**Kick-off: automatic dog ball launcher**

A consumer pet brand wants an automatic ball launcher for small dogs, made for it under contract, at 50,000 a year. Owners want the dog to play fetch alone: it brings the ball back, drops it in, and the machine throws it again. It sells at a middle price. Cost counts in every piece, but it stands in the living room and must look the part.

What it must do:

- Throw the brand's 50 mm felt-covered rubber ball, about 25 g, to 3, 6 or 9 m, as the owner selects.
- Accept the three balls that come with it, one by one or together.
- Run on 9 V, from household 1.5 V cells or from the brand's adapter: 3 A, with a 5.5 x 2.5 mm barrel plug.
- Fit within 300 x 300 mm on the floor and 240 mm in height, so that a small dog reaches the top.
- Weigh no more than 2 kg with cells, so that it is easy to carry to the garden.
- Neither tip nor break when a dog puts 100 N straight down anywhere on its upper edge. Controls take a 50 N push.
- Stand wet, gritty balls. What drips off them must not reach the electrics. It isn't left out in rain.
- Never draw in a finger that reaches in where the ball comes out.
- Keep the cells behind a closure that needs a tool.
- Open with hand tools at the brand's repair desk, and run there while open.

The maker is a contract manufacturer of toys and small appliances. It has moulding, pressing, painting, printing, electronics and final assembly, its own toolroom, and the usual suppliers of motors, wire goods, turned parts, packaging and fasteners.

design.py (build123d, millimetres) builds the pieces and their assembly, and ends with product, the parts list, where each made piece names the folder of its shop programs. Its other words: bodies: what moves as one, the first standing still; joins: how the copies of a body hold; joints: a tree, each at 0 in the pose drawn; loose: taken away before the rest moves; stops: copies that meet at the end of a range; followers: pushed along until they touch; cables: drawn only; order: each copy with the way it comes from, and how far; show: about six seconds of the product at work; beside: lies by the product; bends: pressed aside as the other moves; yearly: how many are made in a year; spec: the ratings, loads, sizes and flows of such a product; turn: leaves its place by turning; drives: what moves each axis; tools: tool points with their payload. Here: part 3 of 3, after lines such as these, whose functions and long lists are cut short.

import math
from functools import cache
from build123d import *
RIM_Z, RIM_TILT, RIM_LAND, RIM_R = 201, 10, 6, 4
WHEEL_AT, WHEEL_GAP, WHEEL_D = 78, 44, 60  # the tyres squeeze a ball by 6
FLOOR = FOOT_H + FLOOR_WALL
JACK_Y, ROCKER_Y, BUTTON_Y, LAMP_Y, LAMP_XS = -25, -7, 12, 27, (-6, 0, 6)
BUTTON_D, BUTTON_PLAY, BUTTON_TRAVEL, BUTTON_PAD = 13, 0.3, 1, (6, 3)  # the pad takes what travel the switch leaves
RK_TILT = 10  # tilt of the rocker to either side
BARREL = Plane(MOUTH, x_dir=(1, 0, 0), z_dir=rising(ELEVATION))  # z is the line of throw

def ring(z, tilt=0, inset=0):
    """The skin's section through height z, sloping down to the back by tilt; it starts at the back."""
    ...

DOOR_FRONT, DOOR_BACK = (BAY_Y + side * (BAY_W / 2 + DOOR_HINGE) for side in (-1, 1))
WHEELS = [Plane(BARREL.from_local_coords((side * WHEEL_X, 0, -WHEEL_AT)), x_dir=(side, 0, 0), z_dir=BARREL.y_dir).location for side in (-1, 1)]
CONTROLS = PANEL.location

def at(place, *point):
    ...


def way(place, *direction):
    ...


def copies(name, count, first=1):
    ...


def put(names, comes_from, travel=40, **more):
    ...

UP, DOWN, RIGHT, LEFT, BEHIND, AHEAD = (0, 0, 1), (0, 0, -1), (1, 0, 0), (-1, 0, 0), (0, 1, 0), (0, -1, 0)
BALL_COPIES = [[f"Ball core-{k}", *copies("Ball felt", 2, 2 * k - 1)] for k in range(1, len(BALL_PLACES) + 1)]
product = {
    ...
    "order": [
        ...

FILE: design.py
        {"group": "shell", "steps": [{"put": ["Shell-1"]}, put("Funnel-1", DOWN, 200), put(copies("Funnel screw", 4), DOWN, 15)]},
        put("@shell", UP, 200), put(copies("Case screw", 4), DOWN, 45), put(copies("Panel screw", 2), BEHIND, 15),
        put("Muzzle-1", BARREL.z_dir, 50),
        put(["Cell-1", "Cell-4"], DOWN), put(["Cell-3", "Cell-6"], DOWN), put(["Cell-2", "Cell-5"], DOWN),
        {"put": ["Battery door-1"], "turn": {"at": [0, DOOR_BACK, FLOOR], "axis": RIGHT, "angle": 12}, "path": [[0, -3.3, -0.6], [0, 0, -30]]},
        put("Door screw-1", DOWN, 15),
        put(BALL_COPIES[3], BARREL.z_dir, 170), *[put(ball, (0, -1, 1), 80) for ball in BALL_COPIES[:3]],
    ],
    "show": [
        {"move": {"rocker": 2 * RK_TILT}, "seconds": 0.4}, {"move": {"button": BUTTON_TRAVEL}, "seconds": 0.3}, {"move": {"button": 0}, "seconds": 0.3},
        {"move": {"left wheel": 1440, "right wheel": 1440}, "seconds": 1.6, "steady": True},
        {"move": {"left wheel": 2880, "right wheel": 2880, "feeder": 15, "ball": 11.5}, "seconds": 1.6, "steady": True},
        {"move": {"left wheel": 4320, "right wheel": 4320, "feeder": 143, "ball": 260}, "seconds": 1.6, "steady": True},
    ],
    "spec": {
        "size": [260, 270, 215], "grams": 1700, "volts": 9, "watts": 25,  # mass estimated: 1.3 kg and six cells; watts while the wheels run up
        "loads": [
            {"on": "Shell-1", "newtons": 100, "way": DOWN, "at": list(ring(RIM_Z, RIM_TILT)[0] - Vector(0, RIM_LAND / 2, 0))},  # a small dog, standing on the rim
            {"on": "Distance button-1", "newtons": 50, "way": AHEAD, "at": list(at(CONTROLS, 0, BUTTON_Y, 1.5))},
            *[{"on": f"Tyre-{k}", "newtons": 50, "way": list(way(wheel, 1, 0, 0)), "at": list(at(wheel, -WHEEL_D / 2, 0, 0))} for k, wheel in enumerate(WHEELS, 1)],  # the squeezed ball
        ],
    },
}
